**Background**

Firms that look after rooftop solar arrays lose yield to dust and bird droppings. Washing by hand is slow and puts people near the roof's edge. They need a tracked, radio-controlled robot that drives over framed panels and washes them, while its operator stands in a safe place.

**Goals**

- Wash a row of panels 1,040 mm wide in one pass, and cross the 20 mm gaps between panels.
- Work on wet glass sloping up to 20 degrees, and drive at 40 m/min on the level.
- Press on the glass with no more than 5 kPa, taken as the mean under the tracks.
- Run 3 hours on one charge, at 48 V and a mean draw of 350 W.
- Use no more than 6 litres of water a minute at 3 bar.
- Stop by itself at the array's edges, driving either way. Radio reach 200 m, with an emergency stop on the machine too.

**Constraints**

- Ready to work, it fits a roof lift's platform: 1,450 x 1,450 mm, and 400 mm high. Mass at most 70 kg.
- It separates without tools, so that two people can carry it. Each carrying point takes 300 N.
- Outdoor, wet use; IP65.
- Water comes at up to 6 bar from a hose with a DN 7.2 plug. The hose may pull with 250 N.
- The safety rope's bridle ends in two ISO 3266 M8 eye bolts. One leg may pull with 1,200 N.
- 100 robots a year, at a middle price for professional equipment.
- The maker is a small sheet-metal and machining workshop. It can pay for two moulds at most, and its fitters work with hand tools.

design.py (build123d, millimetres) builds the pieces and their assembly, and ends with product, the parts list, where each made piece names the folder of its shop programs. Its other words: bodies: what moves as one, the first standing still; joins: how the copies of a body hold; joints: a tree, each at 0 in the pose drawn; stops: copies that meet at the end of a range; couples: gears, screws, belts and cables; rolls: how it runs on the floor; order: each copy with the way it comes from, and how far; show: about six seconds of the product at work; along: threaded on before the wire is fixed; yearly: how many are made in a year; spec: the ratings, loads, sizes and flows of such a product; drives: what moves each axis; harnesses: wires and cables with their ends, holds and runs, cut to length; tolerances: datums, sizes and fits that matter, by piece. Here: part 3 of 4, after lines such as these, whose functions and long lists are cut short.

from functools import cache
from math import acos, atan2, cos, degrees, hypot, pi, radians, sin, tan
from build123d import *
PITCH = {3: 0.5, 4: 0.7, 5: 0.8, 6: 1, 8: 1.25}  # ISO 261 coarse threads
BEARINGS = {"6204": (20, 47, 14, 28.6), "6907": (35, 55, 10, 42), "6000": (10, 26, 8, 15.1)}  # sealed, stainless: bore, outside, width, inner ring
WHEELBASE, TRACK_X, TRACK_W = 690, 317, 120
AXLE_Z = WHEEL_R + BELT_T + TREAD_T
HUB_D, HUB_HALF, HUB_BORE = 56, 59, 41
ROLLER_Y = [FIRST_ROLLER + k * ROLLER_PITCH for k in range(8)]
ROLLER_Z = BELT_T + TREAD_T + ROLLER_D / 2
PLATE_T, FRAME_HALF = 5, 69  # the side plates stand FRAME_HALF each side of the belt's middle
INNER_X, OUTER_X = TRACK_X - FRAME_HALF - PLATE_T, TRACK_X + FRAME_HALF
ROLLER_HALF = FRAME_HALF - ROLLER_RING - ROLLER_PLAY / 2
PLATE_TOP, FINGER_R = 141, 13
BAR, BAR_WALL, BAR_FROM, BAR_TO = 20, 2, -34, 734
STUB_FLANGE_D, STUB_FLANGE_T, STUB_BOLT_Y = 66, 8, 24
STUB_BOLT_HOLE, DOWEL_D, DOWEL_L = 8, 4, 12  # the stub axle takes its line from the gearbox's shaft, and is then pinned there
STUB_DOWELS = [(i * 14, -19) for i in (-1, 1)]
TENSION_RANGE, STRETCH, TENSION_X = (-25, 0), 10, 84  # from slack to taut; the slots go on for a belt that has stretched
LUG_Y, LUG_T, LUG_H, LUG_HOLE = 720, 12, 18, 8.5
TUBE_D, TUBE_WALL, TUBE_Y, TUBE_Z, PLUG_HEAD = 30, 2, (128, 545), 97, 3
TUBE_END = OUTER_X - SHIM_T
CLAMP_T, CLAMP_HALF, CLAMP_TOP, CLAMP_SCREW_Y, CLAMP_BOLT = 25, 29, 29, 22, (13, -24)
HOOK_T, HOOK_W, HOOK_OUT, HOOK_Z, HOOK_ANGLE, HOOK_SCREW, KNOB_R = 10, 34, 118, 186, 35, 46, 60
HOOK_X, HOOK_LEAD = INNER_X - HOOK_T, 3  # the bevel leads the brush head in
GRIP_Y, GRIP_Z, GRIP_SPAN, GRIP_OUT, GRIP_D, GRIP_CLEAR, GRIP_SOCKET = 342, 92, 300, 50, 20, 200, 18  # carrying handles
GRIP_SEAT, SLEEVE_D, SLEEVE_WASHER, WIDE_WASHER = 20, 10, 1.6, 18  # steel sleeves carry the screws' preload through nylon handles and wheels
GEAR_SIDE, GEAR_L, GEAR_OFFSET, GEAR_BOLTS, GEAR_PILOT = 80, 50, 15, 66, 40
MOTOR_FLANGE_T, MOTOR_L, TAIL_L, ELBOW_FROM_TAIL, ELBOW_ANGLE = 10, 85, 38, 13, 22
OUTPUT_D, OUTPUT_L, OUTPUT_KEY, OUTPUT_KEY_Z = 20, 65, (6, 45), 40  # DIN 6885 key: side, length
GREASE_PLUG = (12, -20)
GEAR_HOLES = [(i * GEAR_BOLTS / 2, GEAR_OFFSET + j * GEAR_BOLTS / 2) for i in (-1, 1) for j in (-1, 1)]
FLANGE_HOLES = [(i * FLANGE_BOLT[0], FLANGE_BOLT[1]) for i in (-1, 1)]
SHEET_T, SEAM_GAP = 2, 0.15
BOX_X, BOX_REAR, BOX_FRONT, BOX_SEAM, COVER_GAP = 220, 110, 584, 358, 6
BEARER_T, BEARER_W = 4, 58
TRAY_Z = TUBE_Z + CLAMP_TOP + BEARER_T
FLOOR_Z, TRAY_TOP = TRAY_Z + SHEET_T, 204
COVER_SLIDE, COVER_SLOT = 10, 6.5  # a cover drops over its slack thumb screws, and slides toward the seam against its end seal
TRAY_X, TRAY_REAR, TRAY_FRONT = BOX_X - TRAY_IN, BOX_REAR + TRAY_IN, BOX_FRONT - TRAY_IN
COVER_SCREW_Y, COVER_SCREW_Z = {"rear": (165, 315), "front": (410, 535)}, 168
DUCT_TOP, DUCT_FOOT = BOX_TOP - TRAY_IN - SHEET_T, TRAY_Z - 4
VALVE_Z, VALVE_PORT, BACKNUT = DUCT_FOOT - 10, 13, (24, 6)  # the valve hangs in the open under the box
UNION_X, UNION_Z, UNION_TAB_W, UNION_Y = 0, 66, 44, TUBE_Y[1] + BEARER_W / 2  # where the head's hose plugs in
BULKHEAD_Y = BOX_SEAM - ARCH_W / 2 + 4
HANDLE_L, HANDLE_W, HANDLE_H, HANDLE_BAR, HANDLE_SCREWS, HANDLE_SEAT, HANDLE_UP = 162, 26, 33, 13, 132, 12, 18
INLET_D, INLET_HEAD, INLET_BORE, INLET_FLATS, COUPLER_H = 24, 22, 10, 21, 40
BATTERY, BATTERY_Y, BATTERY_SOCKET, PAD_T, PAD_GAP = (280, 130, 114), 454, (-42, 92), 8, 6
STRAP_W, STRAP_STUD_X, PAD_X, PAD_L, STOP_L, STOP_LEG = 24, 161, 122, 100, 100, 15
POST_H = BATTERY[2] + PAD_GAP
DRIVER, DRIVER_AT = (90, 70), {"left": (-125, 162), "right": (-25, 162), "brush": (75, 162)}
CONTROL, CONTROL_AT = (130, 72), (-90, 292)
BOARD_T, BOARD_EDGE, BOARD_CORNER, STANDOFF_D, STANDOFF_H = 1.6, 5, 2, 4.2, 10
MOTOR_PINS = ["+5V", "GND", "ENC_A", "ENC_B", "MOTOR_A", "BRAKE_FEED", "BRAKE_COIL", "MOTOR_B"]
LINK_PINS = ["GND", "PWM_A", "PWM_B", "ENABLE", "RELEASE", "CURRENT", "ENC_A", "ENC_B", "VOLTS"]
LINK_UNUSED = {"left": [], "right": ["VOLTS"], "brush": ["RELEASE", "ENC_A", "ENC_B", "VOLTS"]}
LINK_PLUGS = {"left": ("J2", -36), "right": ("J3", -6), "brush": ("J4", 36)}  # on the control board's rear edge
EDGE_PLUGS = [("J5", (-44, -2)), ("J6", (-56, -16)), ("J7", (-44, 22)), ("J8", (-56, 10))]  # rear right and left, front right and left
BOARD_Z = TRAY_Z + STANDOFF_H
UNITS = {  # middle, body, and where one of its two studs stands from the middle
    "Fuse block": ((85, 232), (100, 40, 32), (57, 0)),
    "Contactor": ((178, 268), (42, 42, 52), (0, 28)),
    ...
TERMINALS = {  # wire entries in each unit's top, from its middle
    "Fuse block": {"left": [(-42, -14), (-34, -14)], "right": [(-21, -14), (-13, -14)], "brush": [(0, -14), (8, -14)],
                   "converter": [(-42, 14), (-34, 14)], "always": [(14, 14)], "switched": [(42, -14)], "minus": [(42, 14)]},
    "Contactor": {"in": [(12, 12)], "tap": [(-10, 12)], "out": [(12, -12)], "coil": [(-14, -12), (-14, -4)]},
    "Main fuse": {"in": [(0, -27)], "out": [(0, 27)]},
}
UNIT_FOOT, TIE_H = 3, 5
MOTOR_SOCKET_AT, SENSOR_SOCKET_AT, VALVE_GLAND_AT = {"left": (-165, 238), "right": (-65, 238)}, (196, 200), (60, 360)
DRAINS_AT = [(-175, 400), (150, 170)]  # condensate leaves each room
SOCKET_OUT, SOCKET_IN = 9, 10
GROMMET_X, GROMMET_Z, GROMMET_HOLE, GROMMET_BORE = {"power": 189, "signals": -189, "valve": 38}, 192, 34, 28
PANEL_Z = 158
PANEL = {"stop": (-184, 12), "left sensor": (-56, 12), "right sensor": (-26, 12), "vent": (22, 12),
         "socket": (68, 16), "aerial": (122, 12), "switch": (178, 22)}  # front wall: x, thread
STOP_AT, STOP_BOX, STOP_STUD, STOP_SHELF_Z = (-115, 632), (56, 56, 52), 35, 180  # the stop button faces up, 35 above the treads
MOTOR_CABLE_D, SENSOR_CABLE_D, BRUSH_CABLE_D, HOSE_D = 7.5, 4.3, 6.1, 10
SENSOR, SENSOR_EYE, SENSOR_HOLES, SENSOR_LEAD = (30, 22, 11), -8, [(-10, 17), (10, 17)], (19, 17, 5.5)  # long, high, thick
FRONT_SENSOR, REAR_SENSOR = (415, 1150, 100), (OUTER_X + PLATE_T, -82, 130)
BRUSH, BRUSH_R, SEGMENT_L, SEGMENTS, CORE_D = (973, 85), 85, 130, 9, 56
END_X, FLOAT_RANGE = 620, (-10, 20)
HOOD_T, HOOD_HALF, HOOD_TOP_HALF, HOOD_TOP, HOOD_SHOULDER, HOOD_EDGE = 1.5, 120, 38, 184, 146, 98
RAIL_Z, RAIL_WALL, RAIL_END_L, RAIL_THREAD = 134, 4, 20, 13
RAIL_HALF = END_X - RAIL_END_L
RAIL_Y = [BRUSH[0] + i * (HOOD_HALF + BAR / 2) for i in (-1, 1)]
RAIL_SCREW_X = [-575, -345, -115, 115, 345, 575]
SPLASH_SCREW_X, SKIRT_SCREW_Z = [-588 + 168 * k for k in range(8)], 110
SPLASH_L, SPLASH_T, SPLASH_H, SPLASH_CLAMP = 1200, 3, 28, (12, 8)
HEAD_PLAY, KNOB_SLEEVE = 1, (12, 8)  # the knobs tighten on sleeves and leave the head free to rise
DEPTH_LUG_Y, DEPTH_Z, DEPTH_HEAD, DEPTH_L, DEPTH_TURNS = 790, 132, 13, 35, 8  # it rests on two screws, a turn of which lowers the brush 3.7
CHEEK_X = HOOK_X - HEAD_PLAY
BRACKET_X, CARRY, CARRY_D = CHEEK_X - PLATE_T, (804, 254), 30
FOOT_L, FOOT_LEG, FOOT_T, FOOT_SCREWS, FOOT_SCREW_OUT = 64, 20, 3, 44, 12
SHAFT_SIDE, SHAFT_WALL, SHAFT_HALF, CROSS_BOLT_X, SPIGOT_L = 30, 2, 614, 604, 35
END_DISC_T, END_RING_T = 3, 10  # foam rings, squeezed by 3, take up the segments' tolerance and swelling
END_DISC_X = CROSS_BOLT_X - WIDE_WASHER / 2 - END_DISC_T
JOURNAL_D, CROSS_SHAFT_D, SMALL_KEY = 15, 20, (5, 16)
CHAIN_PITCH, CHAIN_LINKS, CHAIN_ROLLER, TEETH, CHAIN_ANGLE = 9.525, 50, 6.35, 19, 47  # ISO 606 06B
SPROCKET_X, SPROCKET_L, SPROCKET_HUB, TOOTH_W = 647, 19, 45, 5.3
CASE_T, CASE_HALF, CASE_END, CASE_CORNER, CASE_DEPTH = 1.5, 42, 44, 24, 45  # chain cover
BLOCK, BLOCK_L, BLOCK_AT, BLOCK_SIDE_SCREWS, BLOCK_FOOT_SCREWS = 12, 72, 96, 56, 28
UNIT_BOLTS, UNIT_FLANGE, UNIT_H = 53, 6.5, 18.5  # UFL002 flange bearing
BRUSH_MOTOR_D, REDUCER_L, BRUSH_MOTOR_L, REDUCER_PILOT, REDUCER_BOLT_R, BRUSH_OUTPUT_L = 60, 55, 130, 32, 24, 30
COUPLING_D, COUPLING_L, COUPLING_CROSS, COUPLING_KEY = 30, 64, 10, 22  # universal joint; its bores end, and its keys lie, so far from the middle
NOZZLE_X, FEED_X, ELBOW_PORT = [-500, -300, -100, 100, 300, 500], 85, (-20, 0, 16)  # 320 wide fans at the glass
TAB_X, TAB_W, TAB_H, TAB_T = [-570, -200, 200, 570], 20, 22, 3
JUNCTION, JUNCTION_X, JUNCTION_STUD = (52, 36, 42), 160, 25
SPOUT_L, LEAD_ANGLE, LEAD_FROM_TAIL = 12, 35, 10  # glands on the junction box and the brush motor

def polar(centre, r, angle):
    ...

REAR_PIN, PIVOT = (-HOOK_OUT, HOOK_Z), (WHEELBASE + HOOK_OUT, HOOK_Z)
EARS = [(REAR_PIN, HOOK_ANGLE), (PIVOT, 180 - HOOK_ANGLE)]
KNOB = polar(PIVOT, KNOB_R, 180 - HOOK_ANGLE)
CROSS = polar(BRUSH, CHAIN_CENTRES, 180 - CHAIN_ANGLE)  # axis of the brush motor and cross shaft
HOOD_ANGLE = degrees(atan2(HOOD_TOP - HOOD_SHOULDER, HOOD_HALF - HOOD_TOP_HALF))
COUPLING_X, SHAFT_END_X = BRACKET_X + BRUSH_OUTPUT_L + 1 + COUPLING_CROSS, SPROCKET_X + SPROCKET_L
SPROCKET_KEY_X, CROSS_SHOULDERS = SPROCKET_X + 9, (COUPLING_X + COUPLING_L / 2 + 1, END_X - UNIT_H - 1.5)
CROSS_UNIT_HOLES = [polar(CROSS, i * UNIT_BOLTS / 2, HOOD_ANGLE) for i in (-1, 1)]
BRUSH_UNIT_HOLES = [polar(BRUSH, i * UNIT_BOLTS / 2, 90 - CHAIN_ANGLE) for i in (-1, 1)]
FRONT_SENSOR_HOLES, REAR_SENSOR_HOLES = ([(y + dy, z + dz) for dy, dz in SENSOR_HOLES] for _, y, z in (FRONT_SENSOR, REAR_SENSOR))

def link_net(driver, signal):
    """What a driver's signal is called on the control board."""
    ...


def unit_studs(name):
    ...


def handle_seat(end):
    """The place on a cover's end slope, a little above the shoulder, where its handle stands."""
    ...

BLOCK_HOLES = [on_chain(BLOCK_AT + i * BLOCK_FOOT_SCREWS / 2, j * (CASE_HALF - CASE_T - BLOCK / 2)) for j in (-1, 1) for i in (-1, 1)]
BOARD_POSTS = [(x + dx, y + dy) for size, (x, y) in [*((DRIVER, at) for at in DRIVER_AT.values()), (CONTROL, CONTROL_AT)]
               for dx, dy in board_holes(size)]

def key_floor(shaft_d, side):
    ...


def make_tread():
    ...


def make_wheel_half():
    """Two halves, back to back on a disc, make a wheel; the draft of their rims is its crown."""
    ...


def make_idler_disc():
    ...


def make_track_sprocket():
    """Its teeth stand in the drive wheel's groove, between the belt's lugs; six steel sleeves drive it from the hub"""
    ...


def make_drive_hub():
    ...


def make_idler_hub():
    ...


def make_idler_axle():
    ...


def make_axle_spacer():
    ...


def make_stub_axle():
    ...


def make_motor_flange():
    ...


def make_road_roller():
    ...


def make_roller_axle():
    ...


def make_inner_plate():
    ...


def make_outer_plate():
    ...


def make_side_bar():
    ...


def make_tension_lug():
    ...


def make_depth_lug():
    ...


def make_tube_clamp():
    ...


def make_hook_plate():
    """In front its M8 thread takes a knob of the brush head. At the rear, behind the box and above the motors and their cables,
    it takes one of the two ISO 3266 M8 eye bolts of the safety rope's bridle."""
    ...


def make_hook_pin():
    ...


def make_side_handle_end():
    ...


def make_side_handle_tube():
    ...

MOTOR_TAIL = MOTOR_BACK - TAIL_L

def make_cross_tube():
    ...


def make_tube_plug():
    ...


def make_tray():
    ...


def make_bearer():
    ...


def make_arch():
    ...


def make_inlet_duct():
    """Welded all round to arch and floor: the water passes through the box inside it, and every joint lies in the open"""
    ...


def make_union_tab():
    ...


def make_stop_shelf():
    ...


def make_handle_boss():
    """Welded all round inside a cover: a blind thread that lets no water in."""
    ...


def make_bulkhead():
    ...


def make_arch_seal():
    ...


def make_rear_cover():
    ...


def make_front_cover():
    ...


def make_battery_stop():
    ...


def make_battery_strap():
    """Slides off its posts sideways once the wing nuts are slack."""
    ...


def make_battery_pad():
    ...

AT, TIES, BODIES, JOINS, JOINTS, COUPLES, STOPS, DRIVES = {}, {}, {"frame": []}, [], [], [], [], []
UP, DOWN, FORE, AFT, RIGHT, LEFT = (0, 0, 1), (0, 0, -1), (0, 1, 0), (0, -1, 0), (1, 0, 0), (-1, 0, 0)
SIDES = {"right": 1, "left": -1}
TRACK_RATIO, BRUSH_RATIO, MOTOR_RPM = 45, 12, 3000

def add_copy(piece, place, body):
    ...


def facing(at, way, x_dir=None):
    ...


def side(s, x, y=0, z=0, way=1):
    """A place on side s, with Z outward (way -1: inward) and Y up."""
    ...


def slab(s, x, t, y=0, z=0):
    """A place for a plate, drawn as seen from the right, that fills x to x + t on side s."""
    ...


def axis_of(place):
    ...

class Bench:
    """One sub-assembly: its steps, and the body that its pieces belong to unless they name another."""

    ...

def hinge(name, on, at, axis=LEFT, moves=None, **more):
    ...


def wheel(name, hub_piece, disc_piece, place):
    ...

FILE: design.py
def track_unit(hand):
    s, bench = SIDES[hand], Bench(f"{hand} track unit")
    out, inward, face = (s, 0, 0), (-s, 0, 0), INNER_X + PLATE_T
    drive, rotor, slide, idler = (f"{hand} {name}" for name in ("track", "rotor", "tension", "idler"))
    lug = lambda i, y, way=FORE: facing((s * (TRACK_X + i * TENSION_X), y, AXLE_Z), way, RIGHT)

    # inner plate with clamps, hooks and the head's depth screw
    inner = bench.put("Inner plate", slab(s, INNER_X, PLATE_T))
    bench.put("Tension lug", lug(-1, LUG_Y), way=inward, weld=inner)
    depth = lambda y: facing((s * (INNER_X - BAR / 2), y, DEPTH_Z), FORE, RIGHT)
    bench.put("Depth lug", depth(DEPTH_LUG_Y), way=inward, weld=inner)
    clamps = bench.put("Tube clamp", *[slab(s, INNER_X - CLAMP_T, CLAMP_T, y, TUBE_Z) for y in TUBE_Y], way=inward)
    bench.put("Hex bolt M6x16, thread lock", *[side(s, face, y + i * CLAMP_BOLT[0], TUBE_Z + CLAMP_BOLT[1]) for y in TUBE_Y for i in (-1, 1)])
    bench.put("Hook plate", *[facing((s * INNER_X, *pin), inward, (0, *polar((0, 0), 1, angle))) for pin, angle in EARS])
    bench.put("Button screw M6x14, thread lock", *[side(s, face, *polar(pin, HOOK_SCREW, angle)) for pin, angle in EARS])
    bench.put("Hook pin", *[side(s, HOOK_X, *pin, -1) for pin, _ in EARS])
    bench.put("Hex bolt M8x30, thread lock", *[side(s, face, *pin) for pin, _ in EARS])
    stop = Bench(f"{hand} depth screw", f"{hand} depth screw")
    stop.put("Depth screw", depth(RAIL_Y[0] - BAR / 2 - DEPTH_HEAD))
    stop.put("Jam nut M8", depth(DEPTH_LUG_Y + LUG_T), way=AFT, body="frame")
    bench.fit(stop, FORE, 30)
    JOINTS.append({"name": stop.name, "type": "screw", "on": "frame", "moves": stop.name, "at": list(depth(DEPTH_LUG_Y).position), "axis": FORE,
                   "pitch": PITCH[8], "range": [-360 * DEPTH_TURNS, 0]})

    # drive wheel: its hub is pressed in while an anvil backs the 6907's inner ring through the empty pilot bore
    flange = bench.put("Motor flange", side(s, face, 0, AXLE_Z))
    bench.put("Hex bolt M6x16, thread lock", *[side(s, INNER_X, y, AXLE_Z + z, -1) for y, z in FLANGE_HOLES])
    journal = bench.bearing("6907", side(s, TRACK_X - HUB_HALF, 0, AXLE_Z), drive, "frame")
    at = side(s, TRACK_X, 0, AXLE_Z)
    group, hub, driver = wheel(drive, "Drive hub", "Track sprocket", at)
    seat = Pos(0, 0, HUB_HALF - BEARINGS["6204"][2])
    outboard = group.bearing("6204", at * seat, "frame", drive)
    bench.fit(group, out, 60)
    JOINS.extend([[journal[0], hub, "press"], [journal[1], flange, "press"], [outboard[1], hub, "press"]])

    # gearmotor, whose keyed shaft slides into the hub
    motor, output = Bench(f"{hand} gearmotor"), side(s, INNER_X, 0, AXLE_Z)
    can = output * Pos(0, GEAR_OFFSET)
    elbow = (Location((s * (INNER_X + MOTOR_TAIL + ELBOW_FROM_TAIL), 0, AXLE_Z + GEAR_OFFSET), (-ELBOW_ANGLE, 0, 0))
             * Location((0, 0, (GEAR_SIDE + 1) / 2), (0, 0, 165 if s > 0 else 145)))
    _, shaft, stator, armature, *_ = motor.unit([
        ("Track gearbox", output, "frame"), ("Track output shaft", output, drive), ("Track motor stator", can, "frame"),
        ("Track motor rotor", can, rotor), ("Track brake", can, "frame"), ("Track encoder", can, "frame"), ("Motor cap", can, "frame"),
        ("Motor elbow gland", elbow, "frame")], UP)
    motor.put("Button screw M5x8, thread lock", *[can * facing((i * 32, 0, MOTOR_TAIL + 1), DOWN) for i in (-1, 1)],
              *[output * facing((i * GEAR_SIDE / 2, *GREASE_PLUG), (i, 0, 0)) for i in (-1, 1)])
    motor.put("Wheel key", output * Pos(key_floor(OUTPUT_D, OUTPUT_KEY[0]), 0, OUTPUT_KEY_Z), way=(0, s, 0), body=drive, press=shaft)
    bench.fit(motor, inward, 70)
    bench.put("Cap screw M6x80, thread lock", *[side(s, INNER_X - GEAR_L - MOTOR_FLANGE_T, y, AXLE_Z + z, -1) for y, z in GEAR_HOLES], travel=82)
    hinge(drive, "frame", at.position)
    hinge(rotor, "frame", (can * Pos(0, 0, -100)).position)
    COUPLES.append({"follows": rotor, "drive": drive, "ratio": TRACK_RATIO, "between": [armature, shaft], "unit": True})
    DRIVES.append({"joint": drive, "by": [stator, armature], "rated": 24, "peak": 48, "speed": 6 * MOTOR_RPM / TRACK_RATIO, "brake": True})

    # idler on its sliding axle
    at = side(s, TRACK_X, WHEELBASE, AXLE_Z)
    group, hub, idling = wheel(idler, "Idler hub", "Idler disc", at)
    for end in (at, at * Rot(180, 0, 0)):
        JOINS.append([group.bearing("6204", end * seat, slide, idler)[1], hub, "press"])
    axle = group.put("Idler axle", at, travel=160, body=slide)
    group.put("Axle spacer", *[end * Pos(0, 0, HUB_HALF) for end in (at, at * Rot(180, 0, 0))], body=slide)
    bench.fit(group, out, 40)
    JOINTS.append({"name": slide, "type": "slide", "on": "frame", "moves": slide, "at": list(at.position), "axis": FORE, "range": TENSION_RANGE})
    hinge(idler, slide, at.position)

    # road rollers, whose axles space the plates
    riders = {idler: idling[1]}
    for k, y in enumerate(ROLLER_Y):
        name, at = f"{hand} roller {k + 1}", side(s, TRACK_X, y, ROLLER_Z)
        group = Bench(name)
        riders[name] = group.put("Road roller", at, body=name)
        group.put("Roller axle", at, travel=140)
        for end in (at, at * Rot(180, 0, 0)):
            rings = group.bearing("6000", end * Pos(0, 0, ROLLER_HALF - BEARINGS["6000"][2]), "frame", name)
            JOINS.append([rings[1], riders[name], "press"])
            group.put("Roller ring", end * Pos(0, 0, ROLLER_HALF))
        bench.fit(group, out, 40)
        bench.put("Hex bolt M6x16, thread lock", side(s, INNER_X, y, ROLLER_Z, -1))
        hinge(name, "frame", at.position)

    # outer plate with side bar, stub axle and carrying handle
    group, skin = Bench(f"{hand} outer frame"), OUTER_X + PLATE_T
    outer = group.put("Outer plate", slab(s, OUTER_X, PLATE_T))
    on_bar = lambda y, way: facing((s * (skin + BAR / 2), y, PLATE_TOP - BAR / 2), way, RIGHT)
    bar = group.put("Side bar", on_bar(BAR_FROM, FORE), way=out, weld=outer)
    group.put("Tension lug", lug(1, LUG_Y), way=out, weld=outer)
    group.put("Bar plug", on_bar(BAR_FROM, AFT), on_bar(BAR_TO, FORE), press=bar)
    tie_mounts(group, f"{hand} bar", bar, [(s * (skin + BAR / 2), y, PLATE_TOP) for y in (50, 180)], UP, FORE)
    stub = group.put("Stub axle", side(s, OUTER_X, 0, AXLE_Z, -1))
    group.put("Washer M6", *[side(s, skin, i * STUB_BOLT_Y, AXLE_Z) for i in (-1, 1)])
    group.put("Button screw M6x14, thread lock", *[side(s, skin + SLEEVE_WASHER, i * STUB_BOLT_Y, AXLE_Z) for i in (-1, 1)])
    handle = Bench(f"{hand} handle")
    feet = [facing((s * skin, GRIP_Y + i * GRIP_SPAN / 2, GRIP_Z), out, (0, -i, 0)) for i in (-1, 1)]
    grip = handle.put("Side handle tube", facing((s * (skin + GRIP_OUT), GRIP_Y, GRIP_Z), FORE))
    for foot, way in zip(feet, (AFT, FORE)):
        handle.put("Side handle end", foot, way=way, glue=grip)
    group.fit(handle, out, 40)
    group.put("Side handle sleeve", *feet)
    group.put("Wide washer M6", *[foot * Pos(0, 0, GRIP_SEAT) for foot in feet])
    group.bolt("Cap screw M6x40", [foot * Pos(0, 0, GRIP_SEAT + SLEEVE_WASHER) for foot in feet], GRIP_SEAT + SLEEVE_WASHER + PLATE_T)
    bench.fit(group, out, 60)
    bench.put("Hex bolt M6x16, thread lock", *[side(s, skin, y, ROLLER_Z) for y in ROLLER_Y])
    # The stub's screws are tightened last, with the wheel turning freely; then the dowel holes are drilled and reamed through plate and stub together.
    bench.put("Dowel pin", *[side(s, skin - DOWEL_L, y, AXLE_Z + z) for y, z in STUB_DOWELS], press=stub)

    # Two screws draw the idler forward until the belt is just taut; the nut behind each lug is then run up to lock it.
    # Belt and tread are endless, bonded on the bench and slid sideways onto the slack wheels
    # Nothing rigid ends the slide at 0: the belt is taut there, and the slots go on by STRETCH
    loop = side(1, s * TRACK_X, WHEELBASE / 2, AXLE_Z)
    belt, tread = add_copy("Track belt", loop, "frame"), add_copy("Tread", loop, "frame")
    bench.steps += [{"put": [name], "in_place": "wound"} for name in (belt, tread)]
    JOINS.append([tread, belt, "glue"])
    STOPS.extend({"joint": slide, "at": end, "between": pair} for end, pair in zip(TENSION_RANGE, ([axle, inner], [idling[1], belt])))
    COUPLES.extend({"follows": name, "drive": drive, "between": [rider, driver[1]], "belt": belt} for name, rider in riders.items())
    for i, name in ((1, f"{hand} outer tension screw"), (-1, f"{hand} inner tension screw")):
        bench.put("Lock nut M8", lug(i, LUG_Y, AFT), way=(i * s, 0, 0), travel=15, body=name)
        screw = bench.put("Tension screw", lug(i, LUG_Y + LUG_T), travel=85, body=name)
        hinge(name, "frame", lug(i, LUG_Y).position, AFT, **({"range": [360 * v / PITCH[8] for v in TENSION_RANGE]} if i > 0 else {}))
        COUPLES.append({"follows": slide, "drive": name, "ratio": PITCH[8] / 360, "between": [axle, screw]} if i > 0 else
                       {"follows": name, "drive": slide, "ratio": 360 / PITCH[8], "between": [screw, axle]})
    # the rear edge sensor follows the belt, which has to slide past its ear
    bench.put("Edge sensor", slab(s, REAR_SENSOR[0], SENSOR[2], *REAR_SENSOR[1:]), way=out)
    bench.put("Cap screw M3x16, thread lock", *[side(s, REAR_SENSOR[0] + SENSOR[2], *p) for p in REAR_SENSOR_HOLES])
    return bench, clamps


def tie_mounts(bench, name, on, places, way, along):
    """Adhesive mounts that face one way, for a bundle that runs along another"""
    for k, at in enumerate(places):
        mount = bench.put("Tie mount", facing(at, way, along), way=tuple((Vector(way) + along).normalized()), travel=30, glue=on)
        TIES[f"{name} {k + 1}"] = mount, Vector(at), Vector(way), along


def on_panel(name):
    return facing((PANEL[name][0], TRAY_FRONT, PANEL_Z), FORE, RIGHT)


def chassis():
    bench = Bench("chassis")
    tray = bench.put("Tray", Pos())
    bearers = bench.put("Bearer", *[Pos(0, y, TRAY_Z - BEARER_T) for y in TUBE_Y], way=DOWN, weld=tray)  # all welds are TIG; each weldment is coated before anything else goes on
    bench.put("Battery stop", *[facing((0, BATTERY_Y + i * (BATTERY[1] / 2 + 0.5), FLOOR_Z), (i, 0, 0), (0, i, 0)) for i in (-1, 1)],
              way=UP, travel=90, weld=tray)
    bulkhead = bench.put("Bulkhead", facing((0, BULKHEAD_Y + SHEET_T, 0), AFT, RIGHT), way=UP, travel=90, weld=tray)
    group = Bench("arch")
    arch = group.put("Arch", Pos(0, BOX_SEAM, 0), weld=[tray, bulkhead])
    group.put("Inlet duct", Pos(0, BOX_SEAM, 0), way=DOWN, weld=[arch, tray])
    bench.fit(group, UP, 170)
    bench.put("Stop shelf", Pos(*STOP_AT, STOP_SHELF_Z), way=FORE, weld=tray)
    union = facing((UNION_X, UNION_Y + BEARER_T, UNION_Z), FORE, LEFT)
    bench.put("Union tab", union * Pos(0, 0, -BEARER_T), weld=bearers[1])
    # clinch parts are swaged into the sheet
    bench.put("Standoff M3", *[Pos(*p, TRAY_Z) for p in BOARD_POSTS], way=DOWN, press=tray)
    bench.put("Stud M4", *[Pos(*p, TRAY_Z) for name in UNITS for p in unit_studs(name)], way=DOWN, press=tray)
    bench.put("Stud M6", *[Pos(i * STRAP_STUD_X, BATTERY_Y, TRAY_Z) for i in (-1, 1)], way=DOWN, press=tray)
    bench.put("Clinch nut M5", *[side(s, TRAY_X - SHEET_T, y, COVER_SCREW_Z, -1) for s in (1, -1) for y in sum(COVER_SCREW_Y.values(), ())], press=tray)
    bench.put("Cover spacer", *[side(s, TRAY_X, y, COVER_SCREW_Z) for s in (1, -1) for y in sum(COVER_SCREW_Y.values(), ())], glue=tray)
    rim = add_copy("Rim seal", Pos(), "frame")
    bench.steps.append({"put": [rim], "in_place": "wound"})
    JOINS.append([rim, tray, "glue"])
    bench.put("Arch seal", Pos(0, BOX_SEAM, 0), travel=100, glue=[arch, rim])
    bench.put("Grommet", *[facing((x, BULKHEAD_Y, GROMMET_Z), FORE) for x in GROMMET_X.values()], snap=bulkhead)
    for s, hand, rows in ((1, "right", (382, 505)), (-1, "left", (382, 495, 240))):
        tie_mounts(bench, hand, tray, [(s * (TRAY_X - SHEET_T), y, GROMMET_Z) for y in rows], (-s, 0, 0), FORE)
    tie_mounts(bench, "low", tray, [(SHEET_T - TRAY_X, y, PANEL_Z) for y in (432, 495)], RIGHT, FORE)
    tie_mounts(bench, "front", tray, [(-125, TRAY_FRONT - SHEET_T, GROMMET_Z)], AFT, RIGHT)
    tie_mounts(bench, "aerial", tray, [(x, 548, FLOOR_Z) for x in (30, -100)], UP, RIGHT)
    tie_mounts(bench, "bearer", bearers[0], [(MOTOR_SOCKET_AT[hand][0], TUBE_Y[0], TRAY_Z - BEARER_T) for hand in SIDES], DOWN, FORE)
    tie_mounts(bench, "rear", tray, [(x, TRAY_REAR + SHEET_T, GROMMET_Z) for x in (105, -25, -155)], FORE, RIGHT)
    tie_mounts(bench, "bulkhead", bulkhead, [(-15, BULKHEAD_Y, GROMMET_Z), (110, BULKHEAD_Y, GROMMET_Z), (-75, BULKHEAD_Y, 220)], AFT, RIGHT)
    tie_mounts(bench, "floor", tray, [(-25, 222, FLOOR_Z)], UP, RIGHT)

    # fittings in the floor and the front wall
    behind = Location((0, 0, -SHEET_T), (180, 0, 0))
    for piece, thread_d, places in (("Motor socket", 22, [MOTOR_SOCKET_AT[hand] for hand in SIDES]), ("Drain", 12, DRAINS_AT),
                                    ("Sensor socket", 12, [(s * SENSOR_SOCKET_AT[0], SENSOR_SOCKET_AT[1]) for s in SIDES.values()]),
                                    ("Cable gland", 12, [VALVE_GLAND_AT])):
        places = [facing((*p, TRAY_Z), DOWN, RIGHT) for p in places]
        bench.put(piece, *places)
        bench.put(f"Panel nut M{thread_d}", *[p * behind for p in places], travel=80)
    for piece, name in (("Cable gland", "stop"), ("Sensor socket", "right sensor"), ("Sensor socket", "left sensor"), ("Aerial", "aerial"),
                        ("Vent", "vent"), ("Brush socket", "socket")):
        bench.put(piece, on_panel(name))
        bench.put(f"Panel nut M{PANEL[name][1]}", on_panel(name) * behind)
    bench.put("Main switch", on_panel("switch"), way=AFT, travel=32)
    bench.put("Panel nut M22", on_panel("switch"))
    shelf = Pos(*STOP_AT, STOP_SHELF_Z)
    bench.unit([("Stop box", shelf, "frame"), ("Stop button", shelf * Pos(0, 0, STOP_BOX[2]), "frame")], UP)
    bench.bolt("Button screw M4x16", [shelf * Pos(i * STOP_STUD, 0, UNIT_FOOT) for i in (-1, 1)], UNIT_FOOT + BEARER_T)

    # water: the back nut draws the inlet down on to the duct; coupler and valve go on with a locking thread sealant
    bench.put("Water inlet", Pos(0, BOX_SEAM, DUCT_TOP), travel=200)
    bench.put("Back nut", facing((0, BOX_SEAM, DUCT_FOOT), DOWN))
    bench.put("Water valve", Location((0, BOX_SEAM, VALVE_Z), (0, 0, -90)), way=DOWN)
    bench.put("Hose coupler", Pos(0, BOX_SEAM, DUCT_TOP + INLET_HEAD))
    bench.put("Water coupling", union)
    bench.put("Panel nut M16", union * Location((0, 0, -BEARER_T), (180, 0, 0)))

    # electrics
    for name, (at, _, _) in UNITS.items():
        bench.put(name, Pos(*at, FLOOR_Z), travel=80)
        bench.put("Lock nut M4", *[Pos(*p, FLOOR_Z + UNIT_FOOT) for p in unit_studs(name)], travel=80)
    bench.put("Driver board", *[Pos(*DRIVER_AT[name], BOARD_Z) for name in ("right", "left", "brush")], travel=80)
    bench.put("Control board", Pos(*CONTROL_AT, BOARD_Z), travel=80)
    bench.put("Cap screw M3x5, thread lock", *[Pos(*p, BOARD_Z + BOARD_T) for p in BOARD_POSTS], travel=80)
    return bench


def depth_screws(turns):
    return {f"{hand} depth screw": -360 * turns for hand in SIDES}

def brush_head():
    bench, frame = Bench("brush head", "head"), Bench("head frame", "head")
    rear, front, outside = BRUSH[0] - HOOD_HALF, BRUSH[0] + HOOD_HALF, END_X + PLATE_T
    radial = lambda place, z, length: place * facing((0, (JOURNAL_D - 0.02) / 2 + length, z), FORE)
    key_at = lambda place, z: place * Pos(key_floor(JOURNAL_D, SMALL_KEY[0]), 0, z)

    def flange_bearing(place, body, through):
        bench.unit([("Flange bearing housing", place, "head"), ("Flange bearing insert", place, body)], through, 80)

    # welded frame, hood and spray bar
    rail = frame.put("Hood rail", side(1, 0, RAIL_Y[0], RAIL_Z))
    brackets = [frame.put(piece, slab(s, BRACKET_X, PLATE_T), way=UP, weld=rail) for piece, s in (("Motor bracket", 1), ("Head bracket", -1))]
    frame.put("Carry tube", side(1, 0, *CARRY), way=UP, weld=brackets)
    for s, bracket in zip((1, -1), brackets):
        frame.put("Bracket foot", facing((s * CHEEK_X, BRUSH[0], HOOD_TOP), (0, -s, 0), (s, 0, 0)), way=(s, 0, 0), weld=bracket)
    frame.put("Rail end", *[side(s, RAIL_HALF, RAIL_Y[0], RAIL_Z) for s in (1, -1)], weld=rail)
    hood = bench.put("Hood", Pos())
    bench.fit(frame, UP, 80)
    bench.put("Button screw M4x6, thread lock", *[facing((x, rear + HOOD_T, RAIL_Z), FORE) for x in RAIL_SCREW_X])
    bench.bolt("Button screw M6x16", [Pos(s * (CHEEK_X + FOOT_SCREW_OUT), BRUSH[0] + i * FOOT_SCREWS / 2, HOOD_TOP + FOOT_T)
                                      for s in (1, -1) for i in (-1, 1)], FOOT_T + HOOD_T)
    bench.put("Splash strip", facing((0, rear + HOOD_T + SPLASH_T, SKIRT_SCREW_Z), AFT, RIGHT), way=FORE)
    bench.put("Strip clamp", facing((0, rear + HOOD_T + SPLASH_T + SPLASH_CLAMP[1], SKIRT_SCREW_Z), AFT, RIGHT), way=FORE)
    bench.put("Button screw M5x12, thread lock", *[facing((x, rear, SKIRT_SCREW_Z), AFT) for x in SPLASH_SCREW_X])
    spray = Bench("spray bar", "head")
    bar = spray.put("Spray bar", Pos(0, RAIL_Y[1], RAIL_Z))
    spray.put("Rail end", *[side(s, RAIL_HALF, RAIL_Y[1], RAIL_Z) for s in (1, -1)], weld=bar)
    spray.put("Spray bar tab", *[facing((x, front + TAB_T, SKIRT_SCREW_Z), AFT, RIGHT) for x in TAB_X], way=DOWN, weld=bar)
    spray.put("Sensor tab", *[slab(s, FRONT_SENSOR[0] + SENSOR[2], PLATE_T) for s in (1, -1)], way=FORE, weld=bar)
    for s in (1, -1):
        spray.put("Edge sensor", slab(s, FRONT_SENSOR[0], SENSOR[2], *FRONT_SENSOR[1:]) * Location((0, 0, SENSOR[2]), (0, 180, 0)), way=(-s, 0, 0))
        spray.put("Cap screw M3x16, thread lock", *[side(s, FRONT_SENSOR[0], *p, -1) for p in FRONT_SENSOR_HOLES])
    tie_mounts(spray, "bar", bar, [(x, RAIL_Y[1] + BAR / 2, RAIL_Z) for x in (340, 195, 50, -340, -230, -120)], FORE, RIGHT)
    spray.put("Spray elbow", Pos(FEED_X, RAIL_Y[1], RAIL_Z + BAR / 2))  # elbow and nozzles go in with thread sealant
    spray.put("Fan nozzle", *[facing((x, RAIL_Y[1], RAIL_Z - BAR / 2), DOWN, RIGHT) for x in NOZZLE_X])
    bench.fit(spray, FORE, 40)
    bench.bolt("Button screw M4x12", [facing((x, front - HOOD_T, SKIRT_SCREW_Z), AFT) for x in TAB_X], HOOD_T + TAB_T)
    tie_mounts(bench, "hood", hood, [(x, BRUSH[0] - 26, HOOD_TOP) for x in (0, 26, -26, -52)], UP, FORE)
    bench.put("Junction box", Pos(JUNCTION_X, BRUSH[0], HOOD_TOP))
    bench.bolt("Button screw M4x12", [Pos(JUNCTION_X, BRUSH[0] + i * JUNCTION_STUD, HOOD_TOP + UNIT_FOOT) for i in (-1, 1)], UNIT_FOOT + HOOD_T)

    # gearmotor, coupling and cross shaft
    motor, at, line = Bench("brush gearmotor", "brush drive"), side(1, BRACKET_X, *CROSS), side(1, 0, *CROSS)
    _, output, stator, armature = motor.unit([
        ("Brush reducer", at * Rot(0, 0, HOOD_ANGLE + 45), "head"), ("Brush output shaft", at, "brush drive"),
        ("Brush motor stator", at, "head"), ("Brush motor rotor", at, "brush rotor")], UP)
    motor.put("Shaft key", key_at(line, COUPLING_X - COUPLING_KEY), way=FORE, press=output)
    bench.fit(motor, LEFT, 50)
    bench.put("Cap screw M5x12, thread lock", *[side(1, CHEEK_X, *polar(CROSS, REDUCER_BOLT_R, HOOD_ANGLE + 45 + 90 * k)) for k in range(4)])
    bench.put("Coupling", line * Pos(0, 0, COUPLING_X), body="brush drive")
    group = Bench("cross shaft", "brush drive")
    shaft = group.put("Cross shaft", line)
    group.put("Shaft key", key_at(line, COUPLING_X + COUPLING_KEY), way=FORE, press=shaft)
    bench.fit(group, RIGHT, 40)
    bench.put("Set screw M6x6, thread lock", *[radial(line, COUPLING_X + i * COUPLING_KEY, 6) for i in (-1, 1)], body="brush drive")
    upper = side(1, END_X, *CROSS, -1) * Rot(0, 0, -HOOD_ANGLE)
    flange_bearing(upper, "brush drive", RIGHT)

    # roller
    roller, axis = Bench("brush roller", "brush"), side(1, 0, *BRUSH)
    roller.put("Brush shaft", axis)
    for k in range(SEGMENTS):
        roller.put("Brush segment", axis * Pos(0, 0, (k - SEGMENTS / 2) * SEGMENT_L), travel=(SEGMENTS - k) * SEGMENT_L + 20)
    roller.put("Brush end ring", *[side(s, END_DISC_X - END_RING_T, *BRUSH) for s in (1, -1)])
    roller.put("Brush end disc", *[side(s, END_DISC_X, *BRUSH) for s in (1, -1)])
    stub = roller.put("Drive stub", axis)
    roller.put("Idle stub", side(-1, 0, *BRUSH))
    across = lambda s, i, out: facing((s * CROSS_BOLT_X, BRUSH[0] + i * (SHAFT_SIDE / 2 + out), BRUSH[1]), (0, i, 0), UP)
    roller.put("Wide washer M6", *[across(s, i, 0) for s in (1, -1) for i in (1, -1)])
    roller.bolt("Cap screw M6x45", [across(s, 1, SLEEVE_WASHER) for s in (1, -1)], SHAFT_SIDE + 2 * SLEEVE_WASHER)
    bench.fit(roller, DOWN, 100)

    # end plates, each with the roller's bearing on its outside
    case = side(1, outside, *CROSS) * Rot(0, 0, -CHAIN_ANGLE)
    for piece, s in (("Drive end plate", 1), ("Idle end plate", -1)):
        end, unit = Bench(piece.lower(), "head"), side(s, outside, *BRUSH) * Rot(0, 0, s * (90 - CHAIN_ANGLE))
        end.put(piece, slab(s, END_X, PLATE_T))
        end.unit([("Flange bearing housing", unit, "head"), ("Flange bearing insert", unit, "brush")], (s, 0, 0))
        end.bolt("Coach bolt M6x20", [side(s, END_X, *p, -1) * Rot(0, 0, s * CHAIN_ANGLE) for p in BRUSH_UNIT_HOLES], PLATE_T + UNIT_FLANGE)
        if s > 0:
            end.put("Cover block", *[case * Pos(BLOCK_AT, j * (CASE_HALF - CASE_T - BLOCK / 2), BLOCK / 2) for j in (-1, 1)])
            end.put("Button screw M5x14, thread lock", *[side(1, END_X, *p, -1) for p in BLOCK_HOLES])
        bench.fit(end, (s, 0, 0), 60)
        bench.put("Hex bolt M6x16, thread lock", *[side(s, outside, y, RAIL_Z) for y in RAIL_Y])
        bench.put("Set screw M4x4", radial(unit, UNIT_H - 3, 4), body="brush")
    bench.bolt("Button screw M6x20", [side(1, outside, *p) for p in CROSS_UNIT_HOLES], PLATE_T + UNIT_FLANGE)
    bench.put("Set screw M4x4", radial(upper, UNIT_H - 3, 4), body="brush drive")

    # chain drive
    sprockets = []
    for place, seat, body in ((line, shaft, "brush drive"), (axis, stub, "brush")):
        bench.put("Shaft key", key_at(place, SPROCKET_KEY_X), way=FORE, body=body, press=seat)
        sprockets.append(bench.put("Sprocket", place * Pos(0, 0, SPROCKET_X), body=body))
        bench.put("Set screw M6x6, thread lock", radial(place, SHAFT_END_X - 5, 6), body=body)
    chain = add_copy("Chain", case * Pos(0, 0, SPROCKET_X - outside), "head")
    bench.steps.append({"put": [chain], "in_place": "opened"})
    bench.put("Chain cover", case, travel=60)
    bench.put("Button screw M5x8, thread lock", *[case * facing((BLOCK_AT + i * BLOCK_SIDE_SCREWS / 2, j * CASE_HALF, BLOCK / 2), (0, j, 0))
                                     for j in (-1, 1) for i in (-1, 1)], travel=10)

    # The head lies on its depth screws by its weight, and rides up over what the brush meets.
    hinge("brush float", "frame", (BRACKET_X, *PIVOT), RIGHT, "head", range=FLOAT_RANGE, holds_by="load", after=depth_screws(DEPTH_TURNS))
    STOPS.extend({"joint": "brush float", "at": end, "between": [brackets[0], "Knob sleeve-1"]} for end in FLOAT_RANGE)
    hinge("brush drive", "head", (END_X, *CROSS), RIGHT)
    hinge("brush rotor", "head", (BRACKET_X - 120, *CROSS), RIGHT)
    hinge("brush", "head", (0, *BRUSH), RIGHT)
    COUPLES.append({"follows": "brush rotor", "drive": "brush drive", "ratio": BRUSH_RATIO, "between": [armature, output], "unit": True})
    COUPLES.append({"follows": "brush", "drive": "brush drive", "between": sprockets[::-1], "belt": chain})
    DRIVES.append({"joint": "brush drive", "by": [stator, armature], "rated": 6, "peak": 12, "speed": 6 * MOTOR_RPM / BRUSH_RATIO, "brake": False})
    return bench


def robot():
    bench = Bench("robot")
    (right, right_clamps), (left, left_clamps) = track_unit("right"), track_unit("left")
    bench.fit(right, RIGHT, 40)
    for k, y in enumerate(TUBE_Y):
        group = Bench(f"cross tube {k + 1}")
        tube = group.put("Cross tube", side(1, 0, y, TUBE_Z), clamp=[right_clamps[k], left_clamps[k]])
        group.put("Tube plug", *[side(s, TUBE_END, y, TUBE_Z) for s in (1, -1)], weld=tube)
        bench.fit(group, LEFT, 200)
    bench.fit(left, LEFT, 200)
    bench.put("Tube shim", *[side(s, TUBE_END, y, TUBE_Z) for s in (1, -1) for y in TUBE_Y], way=UP, travel=150)
    bench.put("Hex bolt M8x20, thread lock", *[side(s, OUTER_X + PLATE_T, y, TUBE_Z) for s in (1, -1) for y in TUBE_Y])
    bench.fit(chassis(), UP, 160)
    for j, screw in ((-1, "Cap screw M6x16, thread lock"), (1, "Cap screw M6x45, thread lock")):  # the long ones draw the clamps shut
        bench.put(screw, *[Pos(s * (INNER_X - CLAMP_T / 2), y + j * CLAMP_SCREW_Y, TRAY_Z) for s in (1, -1) for y in TUBE_Y], travel=60)
    bench.fit(brush_head(), UP, 30, then=[0, 150, 0])
    for hand, s in SIDES.items():
        group, place = Bench(f"{hand} knob"), side(s, HOOK_X, *KNOB, -1)
        group.put("Knob sleeve", place, way=(s, 0, 0), glue=group.put("Star knob", place * Pos(0, 0, KNOB_SLEEVE[1])))
        bench.fit(group, (-s, 0, 0), 30)
    posts = [Location((i * STRAP_STUD_X, BATTERY_Y, FLOOR_Z), (0, 0, 90)) for i in (-1, 1)]
    bench.put("Battery post, thread lock", *posts, travel=80)
    bench.put("Battery", Pos(0, BATTERY_Y, FLOOR_Z), travel=170)
    group = Bench("battery strap")
    pads = group.put("Battery pad", *[Pos(i * PAD_X, BATTERY_Y, FLOOR_Z + POST_H - PAD_T) for i in (-1, 1)])
    group.put("Battery strap", Pos(0, BATTERY_Y, FLOOR_Z + POST_H), glue=pads)
    bench.fit(group, UP, 50)
    bench.put("Wide washer M6", *[post * Pos(0, 0, POST_H + PLATE_T) for post in posts])
    bench.put("Wing nut M6", *[post * Pos(0, 0, POST_H + PLATE_T + SLEEVE_WASHER) for post in posts])
    for end, screws in COVER_SCREW_Y.items():
        group, seat = Bench(f"{end} cover"), handle_seat(end)
        cover, feet = group.put(f"{end.title()} cover", Pos()), [seat * Pos(i * HANDLE_SCREWS / 2, 0) for i in (-1, 1)]
        group.put("Handle boss", *[foot * Location((0, 0, -SHEET_T), (180, 0, 0)) for foot in feet], way=DOWN, travel=170, weld=cover)
        group.put("Cover handle", seat)
        group.put("Cover handle sleeve", *feet)
        group.put("Wide washer M6", *[foot * Pos(0, 0, HANDLE_SEAT) for foot in feet])
        group.put("Cap screw M6x25, thread lock", *[foot * Pos(0, 0, HANDLE_SEAT + SLEEVE_WASHER) for foot in feet])
        bench.fit(group, AFT if end == "rear" else FORE, COVER_SLIDE, then=[0, 0, 230])
        bench.put("Thumb screw", *[side(s, BOX_X, y, COVER_SCREW_Z) for s in (1, -1) for y in screws], travel=18)
    return bench


ORDER = robot().steps


# ================================================================ wiring and hoses
# 48 V, 14 A rated, 28 A for seconds: battery, 20 A fuse, main switch, contactor, three 10 A fuses, three driver boards (Power, Driver feeds).
# 12 V, 1.2 A: from ahead of the contactor through a 2 A fuse and the converter to the control board, which makes 5 V and 3.3 V.
# Track motors (5 A, 10 A peak), their brakes (0.13 A) and encoders (5 V): J2 of the right and left driver, a socket in the floor, the motor's own cable.
# Brush motor (4.5 A, 9 A peak): J2 of the brush driver, the socket in the front wall, the head's cable, the junction box.
# Edge sensors: control J5 to J8, each by a socket. Receiver: J9. Stop button: J10. Contactor and valve coils: J11.
# The stop button drops the contactor and, through gates that the controller can't override, every ENABLE and RELEASE: the spring brakes close.
# Out on the array, where nobody stands, the remote's stop or a lost radio link does the same.
# The left driver reports the pack's voltage (VOLTS). The remote shows it and warns under 44 V; over 56 V the controller stops, and brakes.
def spot(place, *local):
    return [round(v, 2) for v in (place * Pos(Vector(*local))).position]


def end_on(copy, by, at, out, **more):
    """An end at a point and a direction in the piece's own coordinates."""
    piece, number = copy.rsplit("-", 1)
    place = AT[piece][int(number) - 1] * facing(at, out)
    return {"on": copy, "by": by, "at": spot(place), "out": axis_of(place), **more}


def terminal(unit, name):
    pins = {str(k + 1): spot(AT[unit][0], *p, UNITS[unit][1][2]) for k, p in enumerate(TERMINALS[unit][name])}
    return {"on": f"{unit}-1", "by": "ferrule", "at": [sum(v) / len(pins) for v in zip(*pins.values())], "out": UP, "pins": pins}


def control(ref, **more):
    return {"board": "Control board-1", "ref": ref, **more}


def driver(name, ref, **more):
    return {"board": f"Driver board-{['right', 'left', 'brush'].index(name) + 1}", "ref": ref, **more}


def ties(d, *names, higher=0):
    """Ties on mounts, round a bundle d across."""
    return {name: {"tie": mount, "at": list(at + way * (TIE_H + d / 2) + Vector(0, 0, higher)), "along": along}
            for name, (mount, at, way, along) in TIES.items() if name in names}


def in_gland(piece, number):
    place = AT[piece][number - 1]
    return {"by": f"{piece}-{number}", "at": spot(place, 0, 0, 6), "along": axis_of(place)}


def jumper(name, a, b, way, after=None, holds=None, cover=None, **conductors):
    """A harness with two ends, a and b."""
    return {"name": name, "after": after or BOARDS_IN, "ends": {"a": a, "b": b}, "holds": holds or {},
            "runs": [{"via": ["a", *way, "b"], **({"cover": cover} if cover else {})}], **conductors}


def pair(nets, pins, size, amps):
    return [[net, f"a.{k + 1}", f"b.{pin}", f"{size} {colour}", amps] for k, (net, pin, colour) in enumerate(zip(nets, pins, ("red", "black")))]


def link(name, way):
    signals = [s for s in LINK_PINS if s not in LINK_UNUSED[name]]
    colours = dict(zip(LINK_PINS, ("black", "brown", "orange", "yellow", "green", "blue", "violet", "grey", "white")))
    return jumper(f"{name.title()} link", driver(name, "J3", keyed="label and length"), control(LINK_PLUGS[name][0], keyed="label and length"), way, cover="braid",
                  wires=[[s if s == "GND" else f"{s}>{link_net(name, s)}", *(f"{e}.{LINK_PINS.index(s) + 1}" for e in "ab"), f"AWG26 {colours[s]}", 0.02]
                         for s in signals])


def motor_cable(hand, number, outside, inside):
    """The motor's own cable with its plug, and the wires from the socket to the driver."""
    colours, socket = ("pink", "grey", "green", "yellow", "red", "brown", "blue", "black"), f"Motor socket-{number}"
    cores = list(zip(MOTOR_PINS, "12345678", colours, (0.02, 0.02, 0.01, 0.01, 5, 0.13, 0.13, 5)))
    return [jumper(f"{hand.title()} motor", end_on(f"Motor elbow gland-{number}", "lead", (18, 0, 11), RIGHT),
                   end_on(socket, "M17 8", (0, 0, SOCKET_OUT), UP, exit=AFT, keyed="label and length"), outside, BOX_ON, ties(MOTOR_CABLE_D, f"bearer {number}"),
                   cables=[{"kind": "8x0.25 screened cable", "d": MOTOR_CABLE_D, "from": "a", "to": "b",
                            "cores": [[net, pin, pin, colour + " 1 mm2" * (amps > 1), amps] for net, pin, colour, amps in cores]}]),
            jumper(f"{hand.title()} motor socket", end_on(socket, "lead", (0, 0, -SOCKET_IN), DOWN, row=RIGHT, pitch=2),
                   driver(hand, "J2", keyed="label and length"), inside,
                   wires=[[net, f"a.{pin}", f"b.{pin}", f"AWG{18 if amps > 1 else 24} {colour}", amps] for net, pin, colour, amps in cores])]


M8_PINS, EDGE_PLUG_PINS = "134", "123"  # supply, 0 V, signal: on a three-pole M8 plug to IEC 61076-2-104, and on the control board


def sensor_cable(k, start, end, end_pins):
    cores = zip(("+12V", "GND", f"EDGE_{k}"), M8_PINS, end_pins, ("brown", "blue", "black"), (0.03, 0.03, 0.01))
    return {"kind": "3x0.25 cable", "d": SENSOR_CABLE_D, "from": start, "to": end, "cores": [list(core) for core in cores]}


def sensor_lead(name, k, way, after, **angled):
    """A sensor's own lead, with its plug."""
    return jumper(f"{name} sensor", end_on(f"Edge sensor-{k}", "lead", SENSOR_LEAD, RIGHT),
                  end_on(f"Sensor socket-{k}", "M8 3", (0, 0, SOCKET_OUT), UP, keyed="label", **angled), way, after,
                  ties(SENSOR_CABLE_D, *[w for w in way if isinstance(w, str)]), cables=[sensor_cable(k, "a", "b", M8_PINS)])


def sensor_sockets(name, numbers, holds, runs):
    """The leads of two sockets, inside the box."""
    ends = {end: at for k in numbers for end, at in ((f"socket {k}", end_on(f"Sensor socket-{k}", "lead", (0, 0, -SOCKET_IN), DOWN)),
                                                     (f"plug {k}", control(EDGE_PLUGS[k - 1][0], keyed="label")))}
    return {"name": f"{name} sensor sockets", "after": BOARDS_IN, "ends": ends, "holds": holds, "runs": runs,
            "cables": [sensor_cable(k, f"socket {k}", f"plug {k}", EDGE_PLUG_PINS) for k in numbers]}


BOARDS_IN, BOX_ON, HEAD_ON = f"Cap screw M3x5, thread lock-{len(BOARD_POSTS)}", "Cap screw M6x45, thread lock-4", "Star knob-2"
MAIN_WIRE, MAIN_AMPS = "AWG12 red silicone", 14.5
HOSE = [{"kind": "black PU hose 10x7.5", "d": HOSE_D, "from": "a", "to": "b"}]
BRUSH_CABLE = [{"kind": "2x1 cable", "d": BRUSH_CABLE_D, "from": "a", "to": "b",
                "cores": [["MOTOR_A", "1", "1", "brown", 4.5], ["MOTOR_B", "2", "2", "blue", 4.5]]}]
SPOUTS = [end_on("Junction box-1", "lead", (-JUNCTION[0] / 2 - SPOUT_L, i * JUNCTION[1] / 4, JUNCTION[2] / 2), LEFT) for i in (-1, 1)]
HARNESSES = [
    {"name": "Power", "after": BOARDS_IN,
     "ends": {"battery": end_on("Battery-1", "XT60 2", (BATTERY[0] / 2 + 3, *BATTERY_SOCKET), RIGHT, row=FORE, after="Wing nut M6-2"),
              "fuse": terminal("Main fuse", "in"), "switch": end_on("Main switch-1", "ferrule", (12, -12, -38), DOWN),
              "contactor": terminal("Contactor", "in"), "minus": terminal("Fuse block", "minus"), "driver": driver("brush", "J2", keyed="label and length"),
              "socket": end_on("Brush socket-1", "solder", (0, 0, -12), DOWN, row=RIGHT, pitch=5)},
     "holds": {**ties(8, "right 1"), **ties(6, "right 2"), "fork": {"at": [GROMMET_X["power"], 322, 196], "along": FORE}},
     "runs": [["battery", 73, [180, 420, 218], "fuse"], ["battery", 95, [195, 420, 210], "right 1"], ["switch", 54, "right 2"],
              ["socket", 185, [85, 540, 162], [140, 530, 185], [185, 532, 196], "right 2"], ["right 2", 130, "right 1", 65, "fork"],
              ["fork", 57, [190, 295, 208], "contactor"], ["fork", 130, [160, 300, 205], [132, 270, 198], "minus"],
              ["fork", 225, [172, 295, 222], [140, 235, 222], [90, 195, 205], "driver"]],
     "wires": [["BATTERY", "battery.2", "fuse.1", MAIN_WIRE, MAIN_AMPS], ["GND", "battery.1", "minus.1", "AWG12 black silicone", MAIN_AMPS],
               ["ON", "switch.1", "contactor.1", MAIN_WIRE, MAIN_AMPS],
               ["MOTOR_A", "driver.5", "socket.1", "1 mm2 brown", 4.5], ["MOTOR_B", "driver.8", "socket.2", "1 mm2 blue", 4.5]]},
    jumper("Fuse to switch", terminal("Main fuse", "out"), end_on("Main switch-1", "ferrule", (-12, -12, -38), DOWN), [75, [178, 497, 192]],
           wires=[["FUSED", "a.1", "b.1", MAIN_WIRE, MAIN_AMPS]]),
    jumper("Contactor to fuses", terminal("Contactor", "out"), terminal("Fuse block", "switched"), [110, [165, 238, 208]],
           wires=[["DRIVES", "a.1", "b.1", MAIN_WIRE, MAIN_AMPS]]),
    jumper("Logic feed", terminal("Contactor", "tap"), terminal("Fuse block", "always"), [125, [135, 272, 216]], wires=[["ON", "a.1", "b.1", MAIN_WIRE, 0.4]]),
    jumper("Left driver feed", terminal("Fuse block", "left"), driver("left", "J1"), [95, [20, 222, 175], "floor 1", 110, [-80, 205, 178]],
           holds=ties(4, "floor 1"), cover="twisted", wires=pair(("+48V", "GND"), (2, 1), "AWG16", 5.2)),
    jumper("Right driver feed", terminal("Fuse block", "right"), driver("right", "J1"), [115, [35, 204, 200]], cover="twisted",
           wires=pair(("+48V", "GND"), (2, 1), "AWG16", 5.2)),
    jumper("Brush driver feed", terminal("Fuse block", "brush"), driver("brush", "J1"), [65, [95, 204, 188]], cover="twisted",
           wires=pair(("+48V", "GND"), (2, 1), "AWG16", 4.5)),
    jumper("Converter in", end_on("Converter-1", "lead", (-29, -13, 15), LEFT, row=FORE, pitch=3), terminal("Fuse block", "converter"),
           [90, [42, 280, 165], [45, 258, 184]], wires=pair(("LOGIC", "GND"), (1, 2), "AWG20", 0.4)),
    jumper("Converter out", end_on("Converter-1", "lead", (-29, 13, 15), LEFT, row=FORE, pitch=3), control("J1"), [125, [15, 320, 166], [-25, 320, 176]],
           wires=pair(("+12V_IN", "GND"), (1, 2), "AWG20", 1.2)),
    jumper("Receiver lead", end_on("Receiver-1", "lead", (0, -14, 16), UP, row=RIGHT, pitch=2), control("J9"), [75, [-10, 280, 172]],
           wires=[[net, f"a.{k + 1}", f"b.{k + 1}", f"AWG26 {colour}", 0.05] for k, (net, colour) in
                  enumerate((("+5V", "red"), ("GND", "black"), ("RX", "white"), ("TX", "green")))]),
    link("left", [115, [-137, 224, 178]]),
    link("right", [115, [-72, 215, 166], [-90, 245, 172]]),
    link("brush", [165, [30, 205, 178], [-30, 250, 178]]),
    {"name": "Coils", "after": BOARDS_IN,
     "ends": {"board": control("J11", fitted_in_place=True), "contactor": terminal("Contactor", "coil"),
              "valve": end_on("Water valve-1", "lead", (38, 15, -27), FORE)},
     "holds": {**ties(5, "bulkhead 1"), **ties(3, "bulkhead 2"), "gland": in_gland("Cable gland", 1)},
     "runs": [["board", 75, "bulkhead 1"], ["bulkhead 1", 150, [22, 324, 192], [38, 338, 193], [54, 360, 175], "gland", 115, [60, 355, 82], [45, 325, 84], "valve"],
              ["bulkhead 1", 135, [38, 320, 186], "bulkhead 2", 110, [148, 295, 190], [152, 268, 200], "contactor"]],
     "wires": [["STOP", "board.1", "contactor.1", "AWG22 orange", 0.25], ["CONTACTOR_COIL", "board.2", "contactor.2", "AWG22 grey", 0.25]],
     "cables": [{"kind": "2x0.34 cable", "d": SENSOR_CABLE_D, "from": "board", "to": "valve",
                 "cores": [["+12V", "3", "1", "brown", 0.5], ["VALVE_COIL", "4", "2", "blue", 0.5]]}]},
    sensor_sockets("Rear", (1, 2), {**ties(SENSOR_CABLE_D, "rear 1", "rear 2", "rear 3"), **ties(8, "left 3")},
                   [["socket 1", 165, [180, 160, 190], "rear 1", 135, "rear 2", 135, "rear 3", 150, [-200, 150, 192], [-207, 190, 192], "left 3"],
                    ["socket 2", 85, [-197, 203, 180], "left 3"], ["left 3", 130, [-175, 286, 196], "plug 1"], ["left 3", 105, [-178, 272, 190], "plug 2"]]),
    sensor_sockets("Front", (3, 4), ties(8, "front 1", "left 1", "left 2"),
                   [["socket 3", 145, [-45, 535, 175], [-85, 558, 192], "front 1"], ["socket 4", 105, [-72, 542, 168], "front 1"],
                    ["front 1", 130, [-185, 550, 195], "left 2", 120, "left 1"],
                    ["left 1", 150, [-194, 338, 197], [-170, 312, 196], "plug 3"], ["left 1", 145, [-197, 338, 190], [-178, 303, 186], "plug 4"]]),
    # along the side bar, over the outer plate and through a window of the inner one
    *[sensor_lead(f"Rear {hand}", k, [118, f"{hand} bar 1", 133, f"{hand} bar 2", 280, [s * 388, 222, 149], [s * 320, 250, 128], [s * 245, 254, 102]],
                  BOX_ON, exit=FORE)
      for k, (hand, s) in enumerate(SIDES.items(), 1)],
    sensor_lead("Front right", 3, [100, "bar 1", 147, "bar 2", 147, "bar 3", 255, [-20, 1110, 155], [-26, 1020, 190], "hood 3", 355, [-26, 860, 175], [-28, 740, 140]], HEAD_ON),
    sensor_lead("Front left", 4, [100, "bar 4", 112, "bar 5", 112, "bar 6", 250, [-58, 1110, 155], [-52, 1020, 190], "hood 4", 355, [-52, 860, 175], [-54, 740, 140]], HEAD_ON),
    jumper("Stop lead", end_on("Stop box-1", "lead", (0, 0, -SPOUT_L), DOWN), control("J10", fitted_in_place=True),
           [145, [-130, 640, 135], [-175, 630, 150], "gland", 95, "low 2", 65, "low 1", 210, [-188, 338, 188], [-150, 322, 196]],
           holds={**ties(SENSOR_CABLE_D, "low 1", "low 2", higher=2), "gland": in_gland("Cable gland", 2)},
           cables=[{"kind": "2x0.34 cable", "d": SENSOR_CABLE_D, "from": "a", "to": "b",
                    "cores": [["+12V", "1", "1", "brown", 0.25], ["STOP", "2", "2", "blue", 0.25]]}]),
    jumper("Aerial lead", end_on("Aerial-1", "lead", (0, 0, -9), DOWN), end_on("Receiver-1", "SMA", (0, 8, 16), UP),
           [120, [105, 540, 148], "aerial 1", 135, "aerial 2", 135, [-175, 530, 146], "low 2", 65, "low 1", 240, [-182, 338, 194], [-150, 312, 208],
            "bulkhead 3", 130, [-5, 310, 205]], holds={**ties(3, "low 1", "low 2", higher=-2), **ties(3, "bulkhead 3", "aerial 1", "aerial 2")},
           cables=[{"kind": "coax RG174", "d": 2.8, "from": "a", "to": "b"}]),
    *motor_cable("right", 1, [190, [0, 45, 162], [-48, 85, 128], "bearer 1", 108], [130, [-50, 218, 195]]),
    *motor_cable("left", 2, [150, [-140, 72, 138], "bearer 2", 108], [130, [-150, 218, 195]]),
    jumper("Brush motor lead", end_on("Brush motor stator-1", "lead", (*polar((0, 0), BRUSH_MOTOR_D / 2 + SPOUT_L, LEAD_ANGLE),
                                                                       LEAD_FROM_TAIL - REDUCER_L - BRUSH_MOTOR_L), (*polar((0, 0), 1, LEAD_ANGLE), 0)),
           SPOUTS[0], [115, [70, 950, 225]], "Chain cover-1", cables=BRUSH_CABLE),
    jumper("Brush head cable", end_on("Brush socket-1", "M12 power 4", (0, 0, 14), UP), SPOUTS[1],
           [335, [62, 740, 135], [26, 860, 178], "hood 2", 125, [55, 985, 200]], HEAD_ON, ties(BRUSH_CABLE_D, "hood 2"), cables=BRUSH_CABLE),
    jumper("Valve hose", end_on("Water valve-1", "fitting", (-36, 0, -30), LEFT), end_on("Water coupling-1", "fitting", (0, 0, -16), DOWN), [175], BOX_ON, cables=HOSE),
    jumper("Head hose", end_on("Water coupling-1", "fitting", (0, 0, 20), UP), end_on("Spray elbow-1", "fitting", ELBOW_PORT, LEFT),
           [420, [0, 720, 85], [0, 850, 180], "hood 1", 210, [0, 1020, 189], [15, 1085, 163]], HEAD_ON, ties(HOSE_D, "hood 1"), cables=HOSE),
]


if __name__ == "__main__":
    assembly = Compound(children=[
        *[place * make_inner_plate() for place in AT["Inner plate"]],  # Inner plate
        *[place * make_outer_plate() for place in AT["Outer plate"]],  # Outer plate
        *[place * make_side_bar() for place in AT["Side bar"]],  # Side bar
        *[place * make_tension_lug() for place in AT["Tension lug"]],  # Tension lug
        *[place * make_depth_lug() for place in AT["Depth lug"]],  # Depth lug
        *[place * make_motor_flange() for place in AT["Motor flange"]],  # Motor flange
        *[place * make_stub_axle() for place in AT["Stub axle"]],  # Stub axle
        *[place * make_wheel_half() for place in AT["Wheel half"]],  # Wheel half
        *[place * make_track_sprocket() for place in AT["Track sprocket"]],  # Track sprocket
        *[place * make_idler_disc() for place in AT["Idler disc"]],  # Idler disc
        *[place * make_tread() for place in AT["Tread"]],  # Tread
        *[place * make_drive_hub() for place in AT["Drive hub"]],  # Drive hub
        *[place * make_idler_hub() for place in AT["Idler hub"]],  # Idler hub
        *[place * make_idler_axle() for place in AT["Idler axle"]],  # Idler axle
        *[place * make_axle_spacer() for place in AT["Axle spacer"]],  # Axle spacer
        *[place * make_road_roller() for place in AT["Road roller"]],  # Road roller
        *[place * make_roller_axle() for place in AT["Roller axle"]],  # Roller axle
        *[place * make_hook_plate() for place in AT["Hook plate"]],  # Hook plate
        *[place * make_hook_pin() for place in AT["Hook pin"]],  # Hook pin
        *[place * make_tube_clamp() for place in AT["Tube clamp"]],  # Tube clamp
        *[place * make_side_handle_end() for place in AT["Side handle end"]],  # Side handle end
        *[place * make_side_handle_tube() for place in AT["Side handle tube"]],  # Side handle tube
        *[place * make_cross_tube() for place in AT["Cross tube"]],  # Cross tube
        *[place * make_tube_plug() for place in AT["Tube plug"]],  # Tube plug
        *[place * make_tray() for place in AT["Tray"]],  # Tray
        *[place * make_bearer() for place in AT["Bearer"]],  # Bearer
        *[place * make_bulkhead() for place in AT["Bulkhead"]],  # Bulkhead
        *[place * make_arch() for place in AT["Arch"]],  # Arch
        *[place * make_inlet_duct() for place in AT["Inlet duct"]],  # Inlet duct
        *[place * make_union_tab() for place in AT["Union tab"]],  # Union tab
        *[place * make_stop_shelf() for place in AT["Stop shelf"]],  # Stop shelf
        *[place * make_handle_boss() for place in AT["Handle boss"]],  # Handle boss
        *[place * make_arch_seal() for place in AT["Arch seal"]],  # Arch seal
        *[place * make_battery_stop() for place in AT["Battery stop"]],  # Battery stop
        *[place * make_battery_strap() for place in AT["Battery strap"]],  # Battery strap
        *[place * make_battery_pad() for place in AT["Battery pad"]],  # Battery pad
        *[place * make_rear_cover() for place in AT["Rear cover"]],  # Rear cover
        *[place * make_front_cover() for place in AT["Front cover"]],  # Front cover
